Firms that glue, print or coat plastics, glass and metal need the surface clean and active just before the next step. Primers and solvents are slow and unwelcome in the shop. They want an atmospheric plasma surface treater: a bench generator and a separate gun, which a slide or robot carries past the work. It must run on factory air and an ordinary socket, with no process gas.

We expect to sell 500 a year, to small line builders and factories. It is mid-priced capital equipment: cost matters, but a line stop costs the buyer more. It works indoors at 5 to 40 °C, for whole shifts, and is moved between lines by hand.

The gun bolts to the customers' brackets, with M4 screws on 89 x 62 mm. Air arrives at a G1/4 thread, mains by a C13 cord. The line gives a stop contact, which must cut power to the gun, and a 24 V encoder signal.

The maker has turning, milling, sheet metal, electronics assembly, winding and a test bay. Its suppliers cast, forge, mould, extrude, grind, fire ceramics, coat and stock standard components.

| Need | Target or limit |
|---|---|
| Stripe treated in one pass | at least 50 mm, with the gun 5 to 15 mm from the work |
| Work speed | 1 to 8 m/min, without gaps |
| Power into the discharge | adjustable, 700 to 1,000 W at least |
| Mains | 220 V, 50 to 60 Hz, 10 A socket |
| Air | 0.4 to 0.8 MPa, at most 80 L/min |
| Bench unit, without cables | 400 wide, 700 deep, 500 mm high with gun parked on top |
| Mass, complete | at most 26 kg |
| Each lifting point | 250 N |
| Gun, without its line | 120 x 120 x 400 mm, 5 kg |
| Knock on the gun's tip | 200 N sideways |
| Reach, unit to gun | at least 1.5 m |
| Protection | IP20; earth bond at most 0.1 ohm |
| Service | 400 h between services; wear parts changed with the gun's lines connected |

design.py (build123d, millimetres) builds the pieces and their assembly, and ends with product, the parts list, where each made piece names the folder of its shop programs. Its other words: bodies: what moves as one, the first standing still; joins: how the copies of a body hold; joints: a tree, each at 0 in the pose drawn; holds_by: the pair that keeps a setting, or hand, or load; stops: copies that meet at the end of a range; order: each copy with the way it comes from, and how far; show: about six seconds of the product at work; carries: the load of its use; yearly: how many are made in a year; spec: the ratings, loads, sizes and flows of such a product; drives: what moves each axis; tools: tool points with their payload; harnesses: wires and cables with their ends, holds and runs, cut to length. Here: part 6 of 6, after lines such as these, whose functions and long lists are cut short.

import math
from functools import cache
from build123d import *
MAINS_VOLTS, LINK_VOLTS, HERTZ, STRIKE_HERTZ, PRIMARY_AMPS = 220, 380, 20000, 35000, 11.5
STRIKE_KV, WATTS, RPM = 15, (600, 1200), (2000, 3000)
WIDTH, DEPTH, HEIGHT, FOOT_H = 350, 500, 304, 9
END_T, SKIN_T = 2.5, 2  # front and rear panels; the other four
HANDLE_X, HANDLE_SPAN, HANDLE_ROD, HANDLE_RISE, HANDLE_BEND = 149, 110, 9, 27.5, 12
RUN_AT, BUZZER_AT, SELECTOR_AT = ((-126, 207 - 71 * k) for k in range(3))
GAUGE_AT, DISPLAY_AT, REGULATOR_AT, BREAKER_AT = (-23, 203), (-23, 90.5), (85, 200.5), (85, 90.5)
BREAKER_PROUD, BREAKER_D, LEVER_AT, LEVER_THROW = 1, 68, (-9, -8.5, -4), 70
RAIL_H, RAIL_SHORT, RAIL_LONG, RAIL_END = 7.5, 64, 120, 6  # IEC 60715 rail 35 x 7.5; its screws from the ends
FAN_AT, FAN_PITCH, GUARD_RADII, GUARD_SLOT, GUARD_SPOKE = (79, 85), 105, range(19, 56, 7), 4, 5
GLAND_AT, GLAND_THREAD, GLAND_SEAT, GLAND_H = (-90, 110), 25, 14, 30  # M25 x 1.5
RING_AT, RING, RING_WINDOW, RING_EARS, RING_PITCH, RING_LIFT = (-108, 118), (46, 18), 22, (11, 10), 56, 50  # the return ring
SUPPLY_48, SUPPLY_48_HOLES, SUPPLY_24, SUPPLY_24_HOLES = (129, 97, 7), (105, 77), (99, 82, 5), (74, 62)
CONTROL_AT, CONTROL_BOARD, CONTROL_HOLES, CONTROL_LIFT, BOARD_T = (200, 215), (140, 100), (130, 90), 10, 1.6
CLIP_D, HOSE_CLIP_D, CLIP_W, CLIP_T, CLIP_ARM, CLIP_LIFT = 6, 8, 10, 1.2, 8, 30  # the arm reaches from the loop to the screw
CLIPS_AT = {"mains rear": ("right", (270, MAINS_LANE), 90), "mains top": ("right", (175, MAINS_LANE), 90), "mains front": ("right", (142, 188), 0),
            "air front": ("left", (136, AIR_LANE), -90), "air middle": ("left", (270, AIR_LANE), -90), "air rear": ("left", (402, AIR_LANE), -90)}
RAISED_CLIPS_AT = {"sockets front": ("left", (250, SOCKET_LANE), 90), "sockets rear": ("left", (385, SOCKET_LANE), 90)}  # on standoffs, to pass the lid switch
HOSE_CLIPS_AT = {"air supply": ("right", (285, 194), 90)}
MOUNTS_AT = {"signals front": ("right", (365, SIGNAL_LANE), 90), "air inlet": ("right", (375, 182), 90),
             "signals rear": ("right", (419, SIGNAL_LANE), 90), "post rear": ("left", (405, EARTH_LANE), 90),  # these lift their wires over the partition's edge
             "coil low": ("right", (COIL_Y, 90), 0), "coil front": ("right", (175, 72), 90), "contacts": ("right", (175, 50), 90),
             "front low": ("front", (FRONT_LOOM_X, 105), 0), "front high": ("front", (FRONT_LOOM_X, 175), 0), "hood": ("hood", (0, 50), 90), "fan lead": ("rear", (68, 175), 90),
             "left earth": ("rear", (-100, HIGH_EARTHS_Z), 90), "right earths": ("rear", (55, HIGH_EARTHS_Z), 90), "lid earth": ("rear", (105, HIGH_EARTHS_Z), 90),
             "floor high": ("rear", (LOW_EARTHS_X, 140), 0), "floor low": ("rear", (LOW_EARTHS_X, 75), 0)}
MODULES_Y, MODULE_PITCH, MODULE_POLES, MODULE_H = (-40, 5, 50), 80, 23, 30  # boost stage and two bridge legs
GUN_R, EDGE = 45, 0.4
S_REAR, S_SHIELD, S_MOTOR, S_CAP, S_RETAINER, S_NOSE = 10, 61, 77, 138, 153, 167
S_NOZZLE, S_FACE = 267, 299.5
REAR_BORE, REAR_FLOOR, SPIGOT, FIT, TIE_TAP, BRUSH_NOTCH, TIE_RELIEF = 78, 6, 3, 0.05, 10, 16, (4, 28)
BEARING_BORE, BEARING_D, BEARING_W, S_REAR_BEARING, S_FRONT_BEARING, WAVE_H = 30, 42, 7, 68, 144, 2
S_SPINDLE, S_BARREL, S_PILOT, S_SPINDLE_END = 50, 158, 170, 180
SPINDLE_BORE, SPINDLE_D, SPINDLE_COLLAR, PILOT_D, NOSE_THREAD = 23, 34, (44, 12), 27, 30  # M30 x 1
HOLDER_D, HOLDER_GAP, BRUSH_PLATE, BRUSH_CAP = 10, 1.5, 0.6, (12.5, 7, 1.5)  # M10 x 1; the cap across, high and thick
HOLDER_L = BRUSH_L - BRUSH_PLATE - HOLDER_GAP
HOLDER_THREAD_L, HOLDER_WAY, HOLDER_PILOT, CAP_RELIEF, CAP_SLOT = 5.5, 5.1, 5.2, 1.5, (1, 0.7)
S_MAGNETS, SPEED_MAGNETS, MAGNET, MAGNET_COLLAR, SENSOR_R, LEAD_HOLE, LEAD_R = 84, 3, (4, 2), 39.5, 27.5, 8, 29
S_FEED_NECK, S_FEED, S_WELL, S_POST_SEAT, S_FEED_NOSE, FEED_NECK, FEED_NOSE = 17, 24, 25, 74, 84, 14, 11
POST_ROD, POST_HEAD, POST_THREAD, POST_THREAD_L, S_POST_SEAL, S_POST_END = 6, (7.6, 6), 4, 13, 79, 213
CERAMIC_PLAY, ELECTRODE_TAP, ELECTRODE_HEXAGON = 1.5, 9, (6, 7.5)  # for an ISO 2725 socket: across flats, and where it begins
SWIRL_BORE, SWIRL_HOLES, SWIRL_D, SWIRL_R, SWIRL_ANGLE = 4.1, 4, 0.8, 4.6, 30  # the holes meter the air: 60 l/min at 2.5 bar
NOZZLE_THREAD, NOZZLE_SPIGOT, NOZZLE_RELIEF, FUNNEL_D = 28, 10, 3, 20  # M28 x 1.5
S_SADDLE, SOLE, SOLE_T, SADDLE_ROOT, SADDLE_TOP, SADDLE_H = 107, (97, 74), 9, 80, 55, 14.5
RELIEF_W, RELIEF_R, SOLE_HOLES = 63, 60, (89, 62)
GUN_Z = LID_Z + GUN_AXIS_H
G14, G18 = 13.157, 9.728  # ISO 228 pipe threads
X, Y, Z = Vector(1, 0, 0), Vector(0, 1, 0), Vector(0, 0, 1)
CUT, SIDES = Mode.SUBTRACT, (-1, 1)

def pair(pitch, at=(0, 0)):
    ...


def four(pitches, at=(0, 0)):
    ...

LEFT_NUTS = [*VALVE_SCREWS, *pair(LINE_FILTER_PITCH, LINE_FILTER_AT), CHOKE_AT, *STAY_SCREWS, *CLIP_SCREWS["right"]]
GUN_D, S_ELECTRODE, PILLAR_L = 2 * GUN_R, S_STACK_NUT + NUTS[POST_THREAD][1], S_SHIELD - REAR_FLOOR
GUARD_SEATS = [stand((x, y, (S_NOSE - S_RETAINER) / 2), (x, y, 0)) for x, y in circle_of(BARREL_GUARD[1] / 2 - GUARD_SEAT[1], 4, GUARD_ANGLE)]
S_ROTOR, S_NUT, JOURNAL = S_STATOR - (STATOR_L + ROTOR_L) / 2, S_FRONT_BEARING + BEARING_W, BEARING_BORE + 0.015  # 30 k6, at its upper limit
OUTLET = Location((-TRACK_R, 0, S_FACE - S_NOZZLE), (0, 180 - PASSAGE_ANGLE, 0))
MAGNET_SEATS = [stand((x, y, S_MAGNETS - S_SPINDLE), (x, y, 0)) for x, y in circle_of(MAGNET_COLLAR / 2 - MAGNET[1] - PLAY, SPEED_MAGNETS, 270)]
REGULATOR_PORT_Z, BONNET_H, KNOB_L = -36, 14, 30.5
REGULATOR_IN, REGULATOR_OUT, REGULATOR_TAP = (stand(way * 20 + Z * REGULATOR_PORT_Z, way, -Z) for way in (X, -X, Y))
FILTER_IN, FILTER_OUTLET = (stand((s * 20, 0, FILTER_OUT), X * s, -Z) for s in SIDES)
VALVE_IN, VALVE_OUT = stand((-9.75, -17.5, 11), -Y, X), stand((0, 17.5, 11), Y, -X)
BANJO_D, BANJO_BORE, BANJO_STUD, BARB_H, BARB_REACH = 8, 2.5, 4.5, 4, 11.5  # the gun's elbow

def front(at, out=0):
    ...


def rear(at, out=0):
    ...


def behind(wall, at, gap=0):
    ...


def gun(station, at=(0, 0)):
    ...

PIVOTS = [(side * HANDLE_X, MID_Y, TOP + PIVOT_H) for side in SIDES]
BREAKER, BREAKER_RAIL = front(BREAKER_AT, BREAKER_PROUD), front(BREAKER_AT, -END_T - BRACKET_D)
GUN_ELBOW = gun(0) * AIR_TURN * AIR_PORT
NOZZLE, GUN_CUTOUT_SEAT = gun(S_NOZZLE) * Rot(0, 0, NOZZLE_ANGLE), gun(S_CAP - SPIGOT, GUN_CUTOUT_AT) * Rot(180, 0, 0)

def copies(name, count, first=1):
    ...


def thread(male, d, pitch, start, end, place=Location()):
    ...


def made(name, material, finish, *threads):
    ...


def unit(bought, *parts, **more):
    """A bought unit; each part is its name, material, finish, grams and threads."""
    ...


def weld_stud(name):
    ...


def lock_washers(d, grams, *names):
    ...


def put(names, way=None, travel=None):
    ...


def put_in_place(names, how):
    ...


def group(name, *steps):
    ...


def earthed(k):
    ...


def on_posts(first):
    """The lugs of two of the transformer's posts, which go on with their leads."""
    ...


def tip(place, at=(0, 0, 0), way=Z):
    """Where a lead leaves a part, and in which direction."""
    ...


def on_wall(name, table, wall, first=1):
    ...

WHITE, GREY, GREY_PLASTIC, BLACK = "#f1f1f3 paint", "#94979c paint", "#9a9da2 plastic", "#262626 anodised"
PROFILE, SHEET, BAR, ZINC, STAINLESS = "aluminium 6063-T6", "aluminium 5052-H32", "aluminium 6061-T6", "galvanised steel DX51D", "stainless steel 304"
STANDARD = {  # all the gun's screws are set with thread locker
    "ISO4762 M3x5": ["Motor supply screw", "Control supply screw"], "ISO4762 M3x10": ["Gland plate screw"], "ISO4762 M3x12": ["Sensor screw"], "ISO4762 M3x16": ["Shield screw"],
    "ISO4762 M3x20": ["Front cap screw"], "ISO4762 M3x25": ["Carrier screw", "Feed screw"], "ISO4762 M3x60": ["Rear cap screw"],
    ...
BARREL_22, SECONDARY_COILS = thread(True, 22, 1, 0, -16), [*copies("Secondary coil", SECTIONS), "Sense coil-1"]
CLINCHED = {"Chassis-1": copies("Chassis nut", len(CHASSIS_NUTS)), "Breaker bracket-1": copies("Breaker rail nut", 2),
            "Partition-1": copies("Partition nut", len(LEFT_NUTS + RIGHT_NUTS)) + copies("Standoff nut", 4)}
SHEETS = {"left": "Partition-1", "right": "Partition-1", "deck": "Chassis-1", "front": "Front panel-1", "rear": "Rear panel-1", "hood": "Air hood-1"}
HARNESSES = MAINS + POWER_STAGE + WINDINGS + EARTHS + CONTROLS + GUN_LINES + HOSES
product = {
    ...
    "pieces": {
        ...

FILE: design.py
        **made("Gun foot", PROFILE, BLACK, *[thread(False, 4, 0.7, 0, SOLE_T, Pos(*at)) for at in four(SOLE_HOLES)]),
        **made("Rear cap", BAR, BLACK), **made("Gland plate", BAR, BLACK, thread(False, GLAND_THREAD, 1.5, 0, REAR_FLOOR)),
        **made("Rear housing", BAR, BLACK), **made("End shield", BAR, BLACK), **made("Motor housing", BAR, BLACK),
        **made("Front cap", BAR, BLACK), **made("Retainer", BAR, BLACK), **made("Barrel guard", BAR, BLACK), **made("Tube carrier", BAR, "aluminium"),
        **made("Spindle", "stainless steel 303", "stainless steel", thread(True, NOSE_THREAD, 1, S_NUT + 1.5 - S_SPINDLE, S_PILOT - S_SPINDLE)),
        **made("Ring nut", STAINLESS, "stainless steel", thread(False, NOSE_THREAD, 1, 0, S_BARREL - S_NUT)),
        **made("Barrel", BAR, BLACK, thread(False, NOSE_THREAD, 1, 0, S_PILOT - S_BARREL),
               thread(False, NOZZLE_THREAD, 1.5, S_NOZZLE - S_BARREL, S_NOZZLE - S_BARREL - NOZZLE_SPIGOT)),
        **made("Nozzle", STAINLESS, "stainless steel", thread(True, NOZZLE_THREAD, 1.5, -NOZZLE_RELIEF, -NOZZLE_SPIGOT)),
        **made("Slip ring", "phosphor bronze", "bronze"), **made("Throttle ring", "graphite", "dark grey"),
        **made("Brush holder", "brass C360", "brass", thread(True, HOLDER_D, 1, HOLDER_L, HOLDER_L - HOLDER_THREAD_L)),
        **made("Brush cap", "brass C360", "brass", thread(False, HOLDER_D, 1, BRUSH_CAP[2] - BRUSH_CAP[1], -CAP_RELIEF)),
        **made("Fixed tube", "stainless steel 303", "stainless steel"), **made("Liner", "PTFE", "white plastic"), **made("Feed block", "PEEK", "#c9b79a plastic"),
        **made("Conductor post", "copper", "copper", thread(True, POST_THREAD, 0.7, S_POST_END - S_POST_SEAT, S_POST_END - S_POST_SEAT - POST_THREAD_L)),
        **made("Ceramic sleeve", "ceramic Al2O3", "white"), **made("Sleeve spring", STAINLESS, "stainless steel"), **made("Arc sleeve", STAINLESS, "stainless steel"),
        **made("Swirl ring", "brass C360", "brass"),
        **made("Electrode", "copper CuCr1Zr", "copper", thread(False, POST_THREAD, 0.7, 0, ELECTRODE_TAP)),

        **{name: {"bought": size, "finish": "stainless steel"} for size, names in STANDARD.items() for name in names},
        "Speed magnet": {"bought": "MAGNET 4x2"},
        "Feed seal": {"bought": "ORING 19x1.5", "material": "rubber FKM"}, "Post seal": {"bought": "ORING 4.5x1", "material": "rubber FKM"},
        **weld_stud("Earth stud"), **weld_stud("Bracket stud"), **weld_stud("Lid stud"),
        **unit("serrated flange nut M4, class 8, zinc plated", *[(name, "steel, class 8", "zinc steel", 1.46, thread(False, 4, 0.7, 0, 4.6)) for name in ("Bracket nut", "Lid nut")]),
        **lock_washers(3, 0.1, "Supply lock washer"), **lock_washers(5, 0.42, "Pole lock washer"), **lock_washers(6, 0.49, "Module lock washer"),
        **lock_washers(4, 0.19, "Earth lock washer", "Terminal lock washer", "Gun lock washer", "Mounting lock washer"),
        **unit("steel compression limiter M5, 5.5 x 7 x 2.5", ("Foot sleeve", "steel", "zinc steel", 0.3)),
        **unit("ring terminal M4, 1.5 to 2.5 mm2", ("Earth lug", "copper", "tin", 1)), **unit("ring terminal M4, soldered, 2.5 mm2", ("Terminal lug", "copper", "tin", 1)),
        **unit("ring terminal M4, 1.5 mm2", ("Return lug", "copper", "tin", 1), ("Gun earth lug", "copper", "tin", 1)),
        **unit("brass earth terminal bar 10 x 8, 10 ways with screws, 6 mm2", ("Earth bar", "brass", "brass", 70)),
        **unit("slotted spring pin ISO 8752 2.5 x 16, heavy duty", ("Handle pin", "stainless spring steel 301", "stainless steel", 0.4)),
        **unit("metal push button switch 22 mm with conical bezel, latching, 5 A, ring lit 24 V", ("Run switch", STAINLESS, "stainless steel", 29, BARREL_22), ("Run button", STAINLESS, "stainless steel", 5)),
        **unit("panel buzzer 22 mm with flashing ring, 24 V 1 W", ("Buzzer", STAINLESS, "stainless steel", 28, BARREL_22)),
        **unit("metal selector switch 22 mm, 2 positions, maintained, 24 V", ("Selector switch", STAINLESS, "stainless steel", 29, BARREL_22), ("Selector knob", STAINLESS, "stainless steel", 10)),
        **unit("panel nut M22x1", ("Control nut", "brass", "nickel", 5, thread(False, 22, 1, 0, 3))),
        **unit("digital pressure switch 30 x 30 with front cover, 0 to 1 MPa, G1/8, 24 V 1 W", ("Pressure switch", "PBT", "white plastic", 42, thread(False, G18, 0.907, -32, -24)),
               ("Pressure screen", "acrylic", "#080808 plastic", 0.6), ("Pressure mode key", "PBT", "#f0561d plastic", 0.03), ("Pressure key", "PBT", "#b5b5a8 plastic", 0.03),
               ("Pressure cover", "PC", "clear", 1.7)),
        **unit("panel mounting clip for a 31 mm cut-out", ("Pressure switch clip", "acetal (POM)", "white plastic", 5)),
        **unit("operator display 72 x 72 with LCD and four keys, Modbus RTU master on RS-485, 24 V 3 W", ("Display", "ABS", "#c3c6c8 plastic", 190),
               ("Display screen", "acrylic", "#080808 plastic", 2.5), ("Display keypad", "ABS", "#77797c plastic", 1.3)),
        **unit("panel mounting clip for a 68 mm cut-out", ("Display clip", "acetal (POM)", "white plastic", 11)),
        **unit("air pressure regulator G1/4, 0.05 to 0.3 MPa, panel mounted",
               ("Regulator", "aluminium", "#f2f1ea plastic", 180, *[thread(False, G14, 1.337, 0, -9, port) for port in (REGULATOR_IN, REGULATOR_OUT)],
                thread(False, G18, 0.907, 0, -8, REGULATOR_TAP), thread(True, 33, 1.5, -END_T, 10)),
               ("Regulator knob", "acetal (POM)", "#d5d7db plastic", 12)),
        **unit("regulator panel nut M33x1.5", ("Regulator nut", "acetal (POM)", "#f2f1ea plastic", 3, thread(False, 33, 1.5, 0, 6))),
        **unit("residual-current circuit breaker 1P+N C10 30 mA 230 V", ("Breaker", "PA6-GF30 V0", "#f4f4f4 plastic", 180), ("Breaker lever", "PA6", "#3f97f0 plastic", 2.5),
               ("Breaker test key", "PA6", "#ffab1f plastic", 0.1), ("Breaker reset key", "PA6", "#1555d0 plastic", 0.02)),
        **unit("DIN rail 35 x 7.5 x 64", ("Breaker rail", "steel", "zinc steel", 22)), **unit("DIN rail 35 x 7.5 x 120", ("Terminal rail", "steel", "zinc steel", 42)),
        **unit("axial fan 120 x 120 x 25 with brushless hub motor, 24 V 4 W, 135 m3/h", ("Fan frame", "PBT-GF30", "black plastic", 100), ("Fan rotor", "PBT-GF30", "dark grey plastic", 70)),
        **unit("IEC appliance inlet C14, 10 A, with fuse, screwed, 4.8 mm tabs", ("Mains inlet", "PA6", "black plastic", 18)),
        **unit("GX aviation connector, 16 mm panel socket, 6 pins, 125 V, 5 A", ("Signal socket", "zinc", "nickel", 11.5, thread(True, 16, 1, 0, 11.5))),
        **unit("GX aviation connector, 16 mm cable plug, 6 pins, unwired", ("Remote plug", "zinc", "nickel", 16, thread(False, 16, 1, 6, 11.5))),
        **unit("panel nut M16x1", ("Socket nut", "brass", "nickel", 1.4, thread(False, 16, 1, 0, 2))),
        **unit("compressed air filter G1/4, 5 micron, with bowl, drain and bracket, 10 bar",
               ("Air filter", "aluminium", "light grey paint", 190, *[thread(False, G14, 1.337, 0, -9, port) for port in (FILTER_IN, FILTER_OUTLET)])),
        **unit("pneumatic solenoid valve 3/2, G1/4, 24 V DC 3 W, closed at rest",
               ("Air valve", "aluminium", "aluminium", 105, *[thread(False, G14, 1.337, 0, -10, port) for port in (VALVE_IN, VALVE_OUT)]), ("Valve coil", "PA6", "black plastic", 83)),
        **unit("push-in pneumatic fitting G1/4, 8 mm tube, straight, 10 bar", ("Inlet fitting", "brass", "nickel", 23, thread(True, G14, 1.337, 0, -7))),
        **unit("push-in pneumatic fitting G1/4, 6 mm tube, straight, 10 bar", ("Outlet fitting", "brass", "nickel", 19, thread(True, G14, 1.337, 0, -7))),
        **unit("push-in elbow G1/4, 8 mm tube, swivelling, 10 bar", ("Supply elbow", "brass", "black plastic", 22, thread(True, G14, 1.337, 0, -7))),
        **unit("push-in elbow G1/8, 6 mm tube, swivelling, 10 bar", ("Gauge elbow", "brass", "black plastic", 14, thread(True, G18, 0.907, 0, -6))),
        **unit("miniature barb elbow M5 with gaskets, 6 x 4 polyurethane tube, swivelling, 10 bar", ("Gun elbow", "brass", "nickel", 5, thread(True, 5, 0.8, 0, -BANJO_STUD))),
        **unit("push-in bulkhead fitting M16x1, 8 mm tube, 10 bar", ("Bulkhead union", "brass", "nickel", 30, thread(True, 16, 1, 0, -20))),

        **unit("nylon snap-in grommet for a 20 mm hole in 2 mm sheet", ("Partition grommet", "PA6", "black plastic", 0.9), flexible=True),
        **unit("nylon P-clip 6 mm, 10 wide, M4, black", ("Cable clip", "PA6", "black plastic", 0.65), flexible=True),
        **unit("nylon P-clip 8 mm, 10 wide, M4, black", ("Hose clip", "PA6", "black plastic", 0.75), flexible=True),
        **unit("self-adhesive nylon tie mount 19 x 19, for ties to 3.6 wide", ("Tie mount", "PA6", "white plastic", 0.9)),
        **unit("enclosed power supply 48 V 110 W, 2.3 A, 129 x 97 x 30", ("Motor supply", "aluminium", "aluminium", 340, *[thread(False, 3, 0.5, 0, 2.5, Pos(*at)) for at in four(SUPPLY_48_HOLES)])),
        **unit("enclosed power supply 24 V 50 W, 2.2 A, 99 x 82 x 30", ("Control supply", "aluminium", "aluminium", 230, *[thread(False, 3, 0.5, 0, 2.5, Pos(*at)) for at in four(SUPPLY_24_HOLES)])),
        **unit("male-female hexagon standoff M3 x 10 + 6, brass", ("Control standoff", "brass", "brass", 2.2, thread(True, 3, 0.5, 0, -6), thread(False, 3, 0.5, CONTROL_LIFT, CONTROL_LIFT - 6))),
        **unit("male-female hexagon standoff M4 x 30 + 8, brass", *[(name, "brass", "brass", 11, thread(True, 4, 0.7, 0, -8), thread(False, 4, 0.7, length, length - 8))
                                                                    for name, length in (("Power standoff", MODULE_H), ("Clip standoff", CLIP_LIFT))]),
        **unit("male-female hexagon standoff M4 x 50 + 8, brass", ("Ring standoff", "brass", "brass", 18, thread(True, 4, 0.7, 0, -8), thread(False, 4, 0.7, RING_LIFT, RING_LIFT - 8))),
        **unit("male-female hexagon standoff M3 x 55 + 6, stainless", ("Gland pillar", "stainless steel 303", "stainless steel", 11.4,
                                                                       thread(True, 3, 0.5, 0, -6), thread(False, 3, 0.5, PILLAR_L, PILLAR_L - 6))),
        **unit("brushless motor driver 48 V 5 A, Hall inputs", ("Motor driver", "aluminium", "black paint", 170)),
        **unit("plunger interlock switch 15 A 250 V", ("Lid switch", "bakelite", "black plastic", 40), ("Lid plunger", STAINLESS, "stainless steel", 5)),
        **unit("toroidal boost choke 1 mH 8 A, bonded on an insulating base with centre boss, tested at 4 kV", ("Boost choke", "copper", "copper", 370),
               ("Choke base", "PBT-GF30 V0", "black plastic", 28)),
        **unit("summation current transformer 1:5, nanocrystalline ring 60 uH, cased, window 22, two M4 inserts, 5 A",
               ("Return ring", "PBT-GF30 V0", "black plastic", 85, *[thread(False, 4, 0.7, 0, RING_EARS[1], Pos(*at)) for at in pair(RING_PITCH)])),
        **unit("mains line filter 250 V 10 A", ("Line filter", "steel", "nickel", 165), ("Line filter terminals", "PBT", "black plastic", 2.5)),
        **unit("contactor for 35 mm rail, 3 poles and 1 break contact, 9 A, coil 24 V DC 3 W", ("Contactor", "PA6-GF30 V0", "light grey plastic", 130)),
        **unit("screw terminal for 35 mm rail, 5.2 wide, 24 A", ("Rail terminal", "PA6-GF30 V0", "light grey plastic", 4), ("Terminal bar", "brass", "tin", 3.3)),
        **unit("plug-in jumper for rail terminals, 2 poles, 24 A", ("Terminal jumper", "copper", "tin", 0.8)),
        **unit("rail end clip 6 mm", ("End clamp", "PA6", "dark grey plastic", 6)),
        **unit("IGBT half bridge 34 mm with upright gate tabs, 1200 V 100 A", ("Power module", "PBT-GF30 V0", "light grey plastic", 145,
                                                   *[thread(False, 5, 0.8, MODULE_H, MODULE_H - 11, Pos(k * MODULE_POLES, 0)) for k in (-1, 0, 1)])),
        **unit("bridge rectifier 35 A 1000 V, KBPC3510", ("Rectifier", "aluminium", "aluminium", 10), ("Rectifier terminals", "cast epoxy", "black plastic", 12)),
        **unit("bimetal thermal cut-out with fixed flange, opens at 85 C, 10 A", ("Thermal switch", "bakelite", "black plastic", 6)),
        **unit("bimetal thermal cut-out for windings, sealed and sleeved, opens at 110 C, 5 A", ("Winding protector", "PBT", "white plastic", 1.5)),
        **unit("miniature bimetal thermal cut-out with M3 lug, insulated, opens at 90 C, 2 A", ("Gun thermal switch", "brass", "nickel", 2.5)),
        **unit("silicone elbow boot for an 8 mm post and 6 mm cable, 20 kV", ("Terminal boot", "silicone", "red rubber", 3.5)),
        **unit("ferrite U core 100 x 68 x 30, round legs, MnZn", ("Ferrite core", "ferrite MnZn", "dark grey", 635)),
        **unit("frameless torque motor 70 x 10, bore 40, 0.75 N m, 48 V, Hall sensors", ("Motor stator", "laminated silicon steel", "steel", 89),
               ("Motor winding", "copper", "copper", 103), ("Hall carrier", "FR4", "green", 2), ("Motor rotor", "steel ring with neodymium magnets", "nickel", 72)),
        # The front one's inner ring runs at up to 115 C, where it still has play; the ceramic balls keep the arc's current out of the races
        **unit("hybrid thin section bearing 30 x 42 x 7, radial (6806-2RS, C4), silicon nitride balls, FKM seals, rings and grease for 180 C, 2.9 kN",
               ("Bearing outer ring", "bearing steel", "ground steel", 12), ("Bearing inner ring", "bearing steel", "ground steel", 10.2), ("Bearing balls", "ceramic Si3N4", "dark grey", 2)),
        **unit("wave spring washer for bearing 6004, 41.6 x 35 x 0.5, 75 N", ("Wave washer", "spring steel", "bright steel", 1.6), flexible=True),
        **unit("earthing carbon brush 5 x 5 x 11 for a 32 mm ring, with spring and lead, 3 A", ("Brush", "carbon graphite", "black", 0.45),
               ("Brush spring", "spring steel", "steel", 0.18), ("Brush lead", "copper", "copper", 0.3)),
        **unit("silicone insulating sleeve 6 x 10.6 x 10, 20 kV", ("Cable sleeve", "silicone", "red rubber", 0.4)),
        **unit("sprung bullet plug 3 mm with solder cup, gold plated, 25 A", ("Cable plug", "brass", "gold", 1.2)),
        **unit("rubber blanking plug for a 6.2 mm hole", ("Lock plug", "rubber EPDM", "black rubber", 0.35)),
        **unit("Hall speed sensor, 5 to 24 V, open collector, flange mounted", ("Speed sensor", "PBT", "black plastic", 2)),
        **unit("conduit gland M25x1.5 for 25 mm corrugated conduit, with locking clip", ("Conduit gland", "PA6", "black plastic", 16, thread(True, GLAND_THREAD, 1.5, 0, -REAR_FLOOR - 1))),
        **unit("multi-hole rubber cable grip for an M25 gland", ("Gland insert", "rubber EPDM", "black rubber", 2)),
        **unit("hex lock nut M25x1.5, 30 across flats, 3.5 high", ("Gland nut", "brass", "nickel", 8, thread(False, GLAND_THREAD, 1.5, 0, 3.5))),
        **unit("corrugated polyamide conduit hose 25 x 20", ("Conduit", "PA6", "#151515 plastic", 155), flexible=True),
    },
    "bodies": {
        # The gun lifts off the lid; keys, lid plunger, brushes and bearing balls move, and the throttle ring may slip
        "cabinet": ["Chassis-1"],
        "spindle": ["Spindle-1", "Motor rotor-1", "Slip ring-1", "Ring nut-1", "Throttle ring-1", "Barrel-1", "Arc sleeve-1", "Nozzle-1",
                    *copies("Bearing inner ring", 2), *copies("Speed magnet", SPEED_MAGNETS)],
        "fan": ["Fan rotor-1"], "left handle": ["Handle bow-1"], "right handle": ["Handle bow-2"],
        "run button": ["Run button-1"], "selector": ["Selector knob-1"], "pressure knob": ["Regulator knob-1"], "breaker lever": ["Breaker lever-1"],
    },
    "joins": [
        *[[f"Corner cap-{k}", f"Cross rail-{(k + 1) // 2}", "snap"] for k in range(1, 9)],
        *[[f"Screw cover-{k}", f"Top rail-{2 - k % 2}", "snap"] for k in range(1, 5)],
        *[[f"Handle pin-{k}", f"Handle base-{k}", "press"] for k in range(1, 5)],
        # capacitor-discharge stud welds
        *[[stud, panel, "weld"] for stud, panel in zip(copies("Earth stud", 6), ["Cover panel-1", "Front panel-1", "Rear panel-1", *copies("Side panel", 2), "Cover panel-2"])],
        *[[stud, "Front panel-1", "weld"] for stud in copies("Bracket stud", 5)], ["Bracket stud-6", "Rear panel-1", "weld"],
        *[[stud, "Cover panel-2", "weld"] for stud in copies("Lid stud", 4)],
        *[[nut, sheet, "press"] for sheet, nuts in CLINCHED.items() for nut in nuts],
        ["Breaker bezel-1", "Front panel-1", "snap"],
        ["Display clip-1", "Display-1", "clamp"], ["Pressure switch clip-1", "Pressure switch-1", "clamp"],  # they ratchet along the cases
        *[[mount, sheet, "glue"] for wall, sheet in SHEETS.items() for mount in on_wall("Tie mount", MOUNTS_AT, wall)],
        *[[grommet, "Partition-1", "snap"] for grommet in copies("Partition grommet", 2)],
        *[[f"Terminal jumper-{(k + 1) // 2}", f"Rail terminal-{k}", "press"] for k in range(1, 7)],  # sprung pins plug into the bars
        *[[clip, "Terminal rail-1", "clamp"] for clip in copies("End clamp", 2)],
        ["Primary coil-1", "Primary bobbin-1", "glue"], *[[coil, "Secondary bobbin-1", "glue"] for coil in SECONDARY_COILS],  # wound on, and bonded by the resin
        ["Ferrite core-1", "Ferrite core-2", "glue"], *[[module, "Power board-1", "solder"] for module in copies("Power module", 3)],
        *[["Potting-1", name, "glue"] for name in ["Transformer case-1", "Primary bobbin-1", "Secondary bobbin-1", "Primary coil-1", *SECONDARY_COILS,
                                                   "Winding protector-1", *copies("Ferrite core", 2), *copies("Terminal post", 4)]],
        ["Motor stator-1", "Motor housing-1", "glue"], ["Motor rotor-1", "Spindle-1", "glue"], ["Slip ring-1", "Spindle-1", "press"],
        *[[magnet, "Spindle-1", "glue"] for magnet in copies("Speed magnet", SPEED_MAGNETS)],
        *[[race, "Spindle-1", "press"] for race in copies("Bearing inner ring", 2)],
        *[[holder, "Tube carrier-1", "press"] for holder in copies("Brush holder", 2)],
        *[[gland, "Conduit-1", "clamp"] for gland in copies("Conduit gland", 2)],  # a clip catches in a corrugation
        *[[f"Gland insert-{k}", f"Conduit gland-{k}", "press"] for k in (1, 2)],
        ["Conductor post-1", "Feed block-1", "press"], ["Cable sleeve-1", "Feed block-1", "press"], ["Terminal boot-1", "Terminal post-2", "press"],
        ["Cable plug-1", "Conductor post-1", "press"], ["Arc sleeve-1", "Barrel-1", "press"], ["Lock plug-1", "Motor housing-1", "press"],
        ["Gun foot-1", "Cover panel-2", "rests"],
    ],
    "joints": [
        # The spindle turns clockwise as seen from the motor, which tightens barrel and nozzle, and coasts to a stop
        {"name": "spindle", "type": "hinge", "on": "cabinet", "moves": "spindle", "at": gun(S_FRONT_BEARING).position, "axis": -Y},
        {"name": "fan", "type": "hinge", "on": "cabinet", "moves": "fan", "at": behind(rear, FAN_AT, 10).position, "axis": Y},
        *[{"name": name, "type": "hinge", "on": "cabinet", "moves": name, "at": PIVOTS[k], "axis": -Y, "range": [0, 90],
           "holds_by": [f"Handle pin-{2 * k + 1}", f"Handle bow-{k + 1}"]} for k, name in enumerate(("left handle", "right handle"))],
        {"name": "run button", "type": "slide", "on": "cabinet", "moves": "run button", "at": front(RUN_AT).position, "axis": Y, "range": [0, 3],
         "holds_by": ["Run switch-1", "Run button-1"]},
        {"name": "selector", "type": "hinge", "on": "cabinet", "moves": "selector", "at": front(SELECTOR_AT).position, "axis": -Y, "range": [0, 90],
         "holds_by": ["Selector switch-1", "Selector knob-1"]},
        {"name": "pressure knob", "type": "hinge", "on": "cabinet", "moves": "pressure knob", "at": front(REGULATOR_AT, BONNET_H).position, "axis": Y,
         "range": [-1080, 1080], "holds_by": ["Regulator-1", "Regulator knob-1"]},  # it is pulled out to turn and pushed in to lock
        {"name": "breaker lever", "type": "hinge", "on": "cabinet", "moves": "breaker lever", "at": (BREAKER * Pos(LEVER_AT)).position, "axis": -X,
         "range": [0, LEVER_THROW], "holds_by": ["Breaker-1", "Breaker lever-1"]},
    ],
    "stops": [{"joint": name, "at": angle, "between": [f"Handle bow-{k + 1}", f"Handle base-{2 * k + 1}"]}
              for k, name in enumerate(("left handle", "right handle")) for angle in (0, 90)],
    "drives": [
        # direct drive at 3,000 rpm; the 110 W supply and the 5 A driver limit the 0.75 N m motor
        {"joint": "spindle", "by": ["Motor stator-1", "Motor rotor-1"], "rated": 0.3, "peak": 0.5, "speed": 6 * RPM[1], "brake": False},
        {"joint": "fan", "by": ["Fan frame-1", "Fan rotor-1"], "rated": 0.01, "peak": 0.02, "speed": 13800, "brake": False},
    ],
    "tools": [{"on": "Nozzle-1", "at": (NOZZLE * OUTLET).position, "payload_kg": 0}],  # the jet touches nothing
    "harnesses": HARNESSES,
    "order": [
        group("primary", put("Primary bobbin-1"), put_in_place(["Primary coil-1"], "wound"), put(copies("Terminal post", 2, 3), Z, 20)),
        group("secondary", put("Secondary bobbin-1"), put_in_place(SECONDARY_COILS, "wound"), put(copies("Terminal post", 2), Z, 20), put("Winding protector-1", X, 20)),
        group("wound core", put("Ferrite core-1"), put("@primary", Y, 100), put("@secondary", Y, 100), put("Ferrite core-2", Y, 60)),
        group("transformer", put("Transformer case-1"), put("@wound core", Z, 100), put_in_place(["Potting-1"], "poured")),
        group("power stage", put("Heatsink-1"), put(copies("Power module", 3), Z, 20), put(copies("Module lock washer", 6), Z, 50), put(copies("Module screw", 6), Z, 50),
              put(["Rectifier-1", "Rectifier terminals-1"], Z, 40), put("Thermal switch-1", Z, 40),
              put(["Rectifier screw-1", *copies("Thermal switch screw", 2)], Z, 50),
              put(copies("Power standoff", 4), Z, 50)),
        group("valve", put(["Air valve-1", "Valve coil-1"]), put("Supply elbow-2", -Z, 30), put("Supply elbow-3", Z, 50)),
        group("partition", put("Partition-1"), put(CLINCHED["Partition-1"][:len(LEFT_NUTS)], -X, 20), put(CLINCHED["Partition-1"][len(LEFT_NUTS):], X, 20),
              put(copies("Partition grommet", 2), -X, 20),
              put([*copies("Clip standoff", 2), *on_wall("Tie mount", MOUNTS_AT, "left")], -X, 50), put(["Hose clip-1", *on_wall("Tie mount", MOUNTS_AT, "right")], X, 20),
              *[put(on_wall(name, table, wall), way, 50) for wall, way in (("left", -X), ("right", X))
                for name, table in (("Cable clip", CLIPS_AT | RAISED_CLIPS_AT), ("Clip screw", CLIPS_AT | RAISED_CLIPS_AT | HOSE_CLIPS_AT))],
              put("Control supply-1", -X, 20), put(copies("Supply lock washer", 4, 5), X, 20), put(copies("Control supply screw", 4), X, 20),
              put(copies("Control standoff", 4), -X, 50), put("Control board-1", -X, 40), put(copies("Control board screw", 4), -X, 40),
              put("Motor driver-1", -X, 40), put(copies("Driver screw", 2), -X, 50),
              put(["Lid switch-1", "Lid plunger-1"], -X, 40), put("@valve", X, 20), put(["Choke base-1", "Boost choke-1"], X, 40), put(["Line filter-1", *copies("Line filter terminals", 2)], X, 40),
              *[put(copies(name, count, first), way, 50) for name in ("Mounting washer", "Mounting lock washer") for count, first, way in ((2, 1, -X), (3, 3, X))],
              put(copies("Lid switch screw", 2), -X, 50), put(["Choke screw-1", *copies("Valve screw", 2), *copies("Line filter screw", 2)], X, 50)),
        group("terminals", put("Terminal rail-1"),  # rail devices also clip on and off singly
              *[put(names, X, RAIL_LONG + 10) for names in ["End clamp-1", "Contactor-1", *[[f"Rail terminal-{k}", f"Terminal bar-{k}"] for k in range(1, 7)], "End clamp-2"]],
              put(copies("Terminal jumper", 3), Z, 60)),
        group("motor supply", put("Supply plate-1"), put("Motor supply-1", Z, 30), put(copies("Supply lock washer", 4), -Z, 20), put(copies("Motor supply screw", 4), -Z, 20)),
        group("chassis", put("Chassis-1"), put(CLINCHED["Chassis-1"], -Z, 20),
              *[put(names, Z, 130) for names in (
                  "@motor supply", copies("Supply plate screw", 2), "@transformer", copies("Transformer washer", 4), copies("Transformer screw", 4),
                  "@power stage", copies("Heatsink screw", 4), ["Air hood-1", "Earth lug-7"], "Earth lock washer-7", [*copies("Hood screw", 2), "Earth screw-1"],
                  on_wall("Tie mount", MOUNTS_AT, "hood"), "@terminals", copies("Terminal rail screw", 2), "@partition")],
              put(copies("Partition screw", 3), Z, HEIGHT),
              # The tabs under the power board are plugged before it slides in from the right
              {"put": ["Power board-1"], "path": [[0, 0, 10], [160, 0, 0]]},
              *[put(names, Z, 200) for names in (copies("Pole washer", 9), copies("Pole lock washer", 9), copies("Power board screw", 4) + copies("Pole screw", 9))],
              *on_posts(3)),

        group("breaker", put("Breaker rail-1"), put(["Breaker-1", "Breaker lever-1", "Breaker test key-1", "Breaker reset key-1"], X, 70)),
        group("breaker on bracket", put("Breaker bracket-1"), put(CLINCHED["Breaker bracket-1"], Y, 20), put("@breaker", -Y, 90), put(copies("Breaker rail screw", 2), -Y, 100)),
        group("regulator", put(["Regulator-1", "Regulator knob-1"]), put("Supply elbow-4", X, 20), put("Outlet fitting-1", -X, 20), put("Gauge elbow-1", Z, 20)),
        group("front", put("Front panel-1"), put(copies("Bracket stud", 5), Y, 20), *earthed(2), put("Breaker bezel-1", -Y, 20), put(on_wall("Tie mount", MOUNTS_AT, "front"), Y, 20),
              put(["Run switch-1", "Run button-1"], -Y, 50), put("Buzzer-1", -Y, 50), put(["Selector switch-1", "Selector knob-1"], -Y, 50), put(copies("Control nut", 3), Y, 50),
              put(["Pressure switch-1", "Pressure screen-1", "Pressure mode key-1", *copies("Pressure key", 2), "Pressure cover-1"], -Y, 50),
              put("Pressure switch clip-1", Y, 50), put("Gauge elbow-2", Y, 30),
              put(["Display-1", "Display screen-1", "Display keypad-1"], -Y, 90), put("Display clip-1", Y, 90),
              put("@breaker on bracket", Y, 100), put(copies("Bracket nut", 4), Y, 90),
              put("@regulator", Y, 140), put("Regulator nut-1", -Y, 60)),
        group("air filter", put("Air filter-1"), put("Inlet fitting-1", X, 20), put("Supply elbow-1", -X, 20)),
        group("return ring", put("Return ring-1"), put(copies("Ring standoff", 2), Y, 20)),
        group("rear", put("Rear panel-1"), put("Bracket stud-6", -Y, 20), *earthed(3),
              put("Earth bar-1", -Y, 20), put(copies("Earth bolt", 2), -Y, 40), *[put(copies("Earth bolt nut", 2, k), Y, 30) for k in (1, 3)],
              put(["Fan frame-1", "Fan rotor-1"], -Y, 30), put(copies("Fan nut", 2), -X, 220), put(copies("Fan nut", 2, 3), X, 50), put(copies("Fan screw", 4), Y, 40),
              put(on_wall("Tie mount", MOUNTS_AT, "rear"), -Y, 20),
              put("Mains inlet-1", Y, 60), put(copies("Inlet screw", 2), Y, 40), put(copies("Inlet nut", 2), -Y, 40),
              put(copies("Signal socket", 2), -Y, 50), put(copies("Socket nut", 2), Y, 30), put("Remote plug-1", Y, 30),
              put("Bulkhead union-1", Y, 40), put("Socket nut-3", -Y, 40), put("Conduit gland-2", Y, 40), put("Gland nut-1", -Y, 40), put("Gland insert-2", Y, 40),
              put("@return ring", -Y, 20), put(copies("Ring screw", 2), Y, 40),
              put("@air filter", Y, 50), put(copies("Air filter screw", 2), Y, 70), put(copies("Air filter nut", 2), -Y, 40)),
        group("left side", put("Side panel-1"), *earthed(4)),
        group("right side", put("Side panel-2"), *earthed(5)),
        group("floor", put("Cover panel-1"), *earthed(1), put("Bottom rail-1", -X, 30), put("Bottom rail-2", X, 30)),
        group("lid", put("Cover panel-2"), put(copies("Lid stud", 4), -Z, 20), *earthed(6), put("Top rail-1", -X, 30), put("Top rail-2", X, 30), put(copies("Lid nut", 4), -Z, 20),
              put(copies("Handle base", 4), Z, 20), put(copies("Handle nut", 4), -Z, 20), put(copies("Handle bow", 2), Z, 20),
              put(["Handle pin-1", "Handle pin-3"], -Y, 200), put(["Handle pin-2", "Handle pin-4"], Y, 200)),

        group("rotor", put("Spindle-1"), put("Motor rotor-1", Y, 90),
              *[put(f"Speed magnet-{k + 1}", tip(gun(S_SPINDLE) * seat)[1], 30) for k, seat in enumerate(MAGNET_SEATS)],
              put(["Bearing inner ring-2", "Bearing outer ring-2", "Bearing balls-2"], Y, 40), put("Slip ring-1", Y, 20)),
        group("shield", put("End shield-1"), put("Speed sensor-1", -Y, 20), put("Sensor screw-1", -Y, 20)),
        group("front cap", put("Front cap-1"), put("Gun thermal switch-1", Y, 20), put("Gun switch screw-1", Y, 20)),
        group("carrier", put("Tube carrier-1"), put("Brush holder-1", -X, 20), put("Brush holder-2", X, 20)),
        group("tube", put("Fixed tube-1"), put("Liner-1", Y, 180), put("Feed seal-1", Y, 30)),
        group("post", put("Conductor post-1"), put("Post seal-1", -Y, 140)),
        group("feed", put("Feed block-1"), put("@post", Y, 200)),
        group("barrel", put("Barrel-1"), put("Arc sleeve-1", -Y, 60)),
        group("gland", put("Gland plate-1"), put("Conduit gland-1", Y, 20), put("Gland insert-1", Y, 40)),
        # Ring nut, barrel and nozzle are tightened and undone against a pin in the lock hole
        group("gun", put("Motor housing-1"), put(["Motor stator-1", "Motor winding-1", "Hall carrier-1"], Y, 60),
              put("@front cap", -Y, 20), put(copies("Front cap screw", 4), -Y, 30), put("@rotor", Y, 120),
              put(["Bearing inner ring-1", "Bearing outer ring-1", "Bearing balls-1"], -Y, 50), put("Ring nut-1", -Y, 40),
              put("Retainer-1", -Y, 40), put(copies("Retainer screw", 4), -Y, 50), put("@shield", Y, 50), put(copies("Shield screw", 4), Y, 50),
              put("Wave washer-1", Y, 30), put("@carrier", Y, 30), put(copies("Carrier screw", 4), Y, 40),
              *[put(names, Y, 40) for names in (["Return lug-1", "Gun earth lug-1"], copies("Gun lock washer", 2), ["Return screw-1", "Gun earth screw-1"])],
              *[step for k, s in enumerate(SIDES, 1) for step in (put([f"Brush-{k}", f"Brush spring-{k}", f"Brush lead-{k}"], X * s, 40), put(f"Brush cap-{k}", X * s, 30))],
              put("@tube", Y, 170), put("@feed", Y, 200), put(copies("Feed washer", 3), Y, 40), put(copies("Feed screw", 3), Y, 40), put("Gun elbow-1", tip(GUN_ELBOW)[1], 50),
              put("Sleeve spring-1", -Y, 80), put("Ceramic sleeve-1", -Y, 70), put("Swirl ring-1", -Y, 40), put("Stack nut-1", -Y, 40), put("Electrode-1", -Y, 40),
              put("Throttle ring-1", -Y, 60), put("@barrel", -Y, 80), put("Nozzle-1", -Y, 20), put("Barrel guard-1", -Y, 160),
              *[put(f"Guard screw-{k}", tip(gun(S_RETAINER) * seat)[1], 30) for k, seat in enumerate(GUARD_SEATS, 1)], put("Lock plug-1", X, 20), put("Cable plug-1", Y, 70), put("Cable sleeve-1", Y, 20),
              put(copies("Gland pillar", 4), Y, 70), put("@gland", Y, 20), put(copies("Gland plate screw", 4), Y, 50),
              put("Rear housing-1", Y, 100), put("Rear cap-1", Y, 50), put(copies("Rear cap screw", 4), Y, 100),
              put("Gun foot-1", -Z, 20), put(copies("Saddle screw", 2), -Z, 30)),

        put(copies("Cross rail", 2)), put(copies("Post", 4), Z, 30), put(copies("Cross rail screw", 4), -Z, 50), put(copies("Corner cap", 4), -Z, 40),
        put("@floor", -Z, 30), put(copies("Foot", 4), -Z, 30), put(copies("Foot sleeve", 4), -Z, 30), put(copies("Foot screw", 4), -Z, 50),
        put("@chassis", Z, HEIGHT), put(copies("Chassis screw", 6), Z, HEIGHT), put("@front", Z, HEIGHT), put("@rear", Z, HEIGHT),
        put("Partition stay-1", Z, 40), {"put": copies("Stay screw", 2), "path": [[40, 0, 0], [0, 0, 60]]},
        *[{"put": [nut], "path": [[0, -40 * s, 0], [40, 0, 0], [0, 0, 60]]} for s, nut in zip(SIDES, copies("Bracket nut", 2, 5))],
        # The cabinet is wired through its open sides, while the gun lies on the bench at the conduit's other end
        put_in_place(["Conduit-1"], "threaded"), put("Terminal lug-5", Z, 30), *on_posts(1), put("Terminal boot-1", Z, 30),
        put("@left side", Z, HEIGHT), put("@right side", Z, HEIGHT),
        put(copies("Cross rail", 2, 3), Z, 30), put(copies("Cross rail screw", 4, 5), Z, 40), put(copies("Corner cap", 4, 5), Z, 30),
        put("@lid", Z, 30), put(copies("Lid screw", 4), Z, 80), put(copies("Screw cover", 4), Z, 70),
        {"put": ["@gun"], "path": [[0, -20, 0], [0, 0, 60]]},
    ],
    "show": [
        {"move": {"left handle": 90, "right handle": 90}, "seconds": 0.8},
        {"move": {"breaker lever": LEVER_THROW}, "seconds": 0.4},
        {"move": {"selector": 90, "pressure knob": 270, "fan": 540}, "seconds": 0.8},
        {"move": {"run button": 3, "fan": 720}, "seconds": 0.3},
        {"move": {"spindle": 2160, "fan": 3240}, "seconds": 4, "steady": True},
    ],
    "carries": [{"on": ["Cover panel-2"], "newtons": 30}],
    "spec": {
        "grams": 22000,
        "size": [WIDTH, None, GUN_Z + GUN_R],
        "volts": MAINS_VOLTS, "watts": WATTS[1],  # into the arc; the mains give about 1,500
        "ip": 20, "rpm": RPM[1], "bar": 2.5, "range_c": [5, 40],
        "wetted": ["Fixed tube-1", "Feed block-1", "Liner-1", "Sleeve spring-1", "Conductor post-1", "Ceramic sleeve-1", "Swirl ring-1", "Stack nut-1", "Electrode-1",
                   "Throttle ring-1", "Barrel-1", "Arc sleeve-1", "Nozzle-1"],
        "meets": ["air plasma"],
        "loads": [{"on": "Handle bow-1", "newtons": 250, "way": Z, "at": Vector(PIVOTS[0]) + Z * HANDLE_RISE},  # carried by one handle
                  {"on": "Nozzle-1", "newtons": 200, "way": -Z}, {"in": "Fixed tube-1", "bar": 3}],  # a knock; the regulator's highest setting
        "hot": {"Electrode-1": 300},  # an estimate for its body
        # The air's way through the gun; its throat is the four swirl holes side by side, 2 mm2 in all
        "flows": [{"of": "air", "bar": 2.5, "in": tip(GUN_ELBOW, (BARB_REACH - 2, 0, BARB_H))[0], "out": tip(NOZZLE * OUTLET, (0, 0, 2))[0], "bore": SWIRL_D}],
        "mates": [["Air filter-1", "G1/4"], ["Gun foot-1", "M4"]],
    },
}
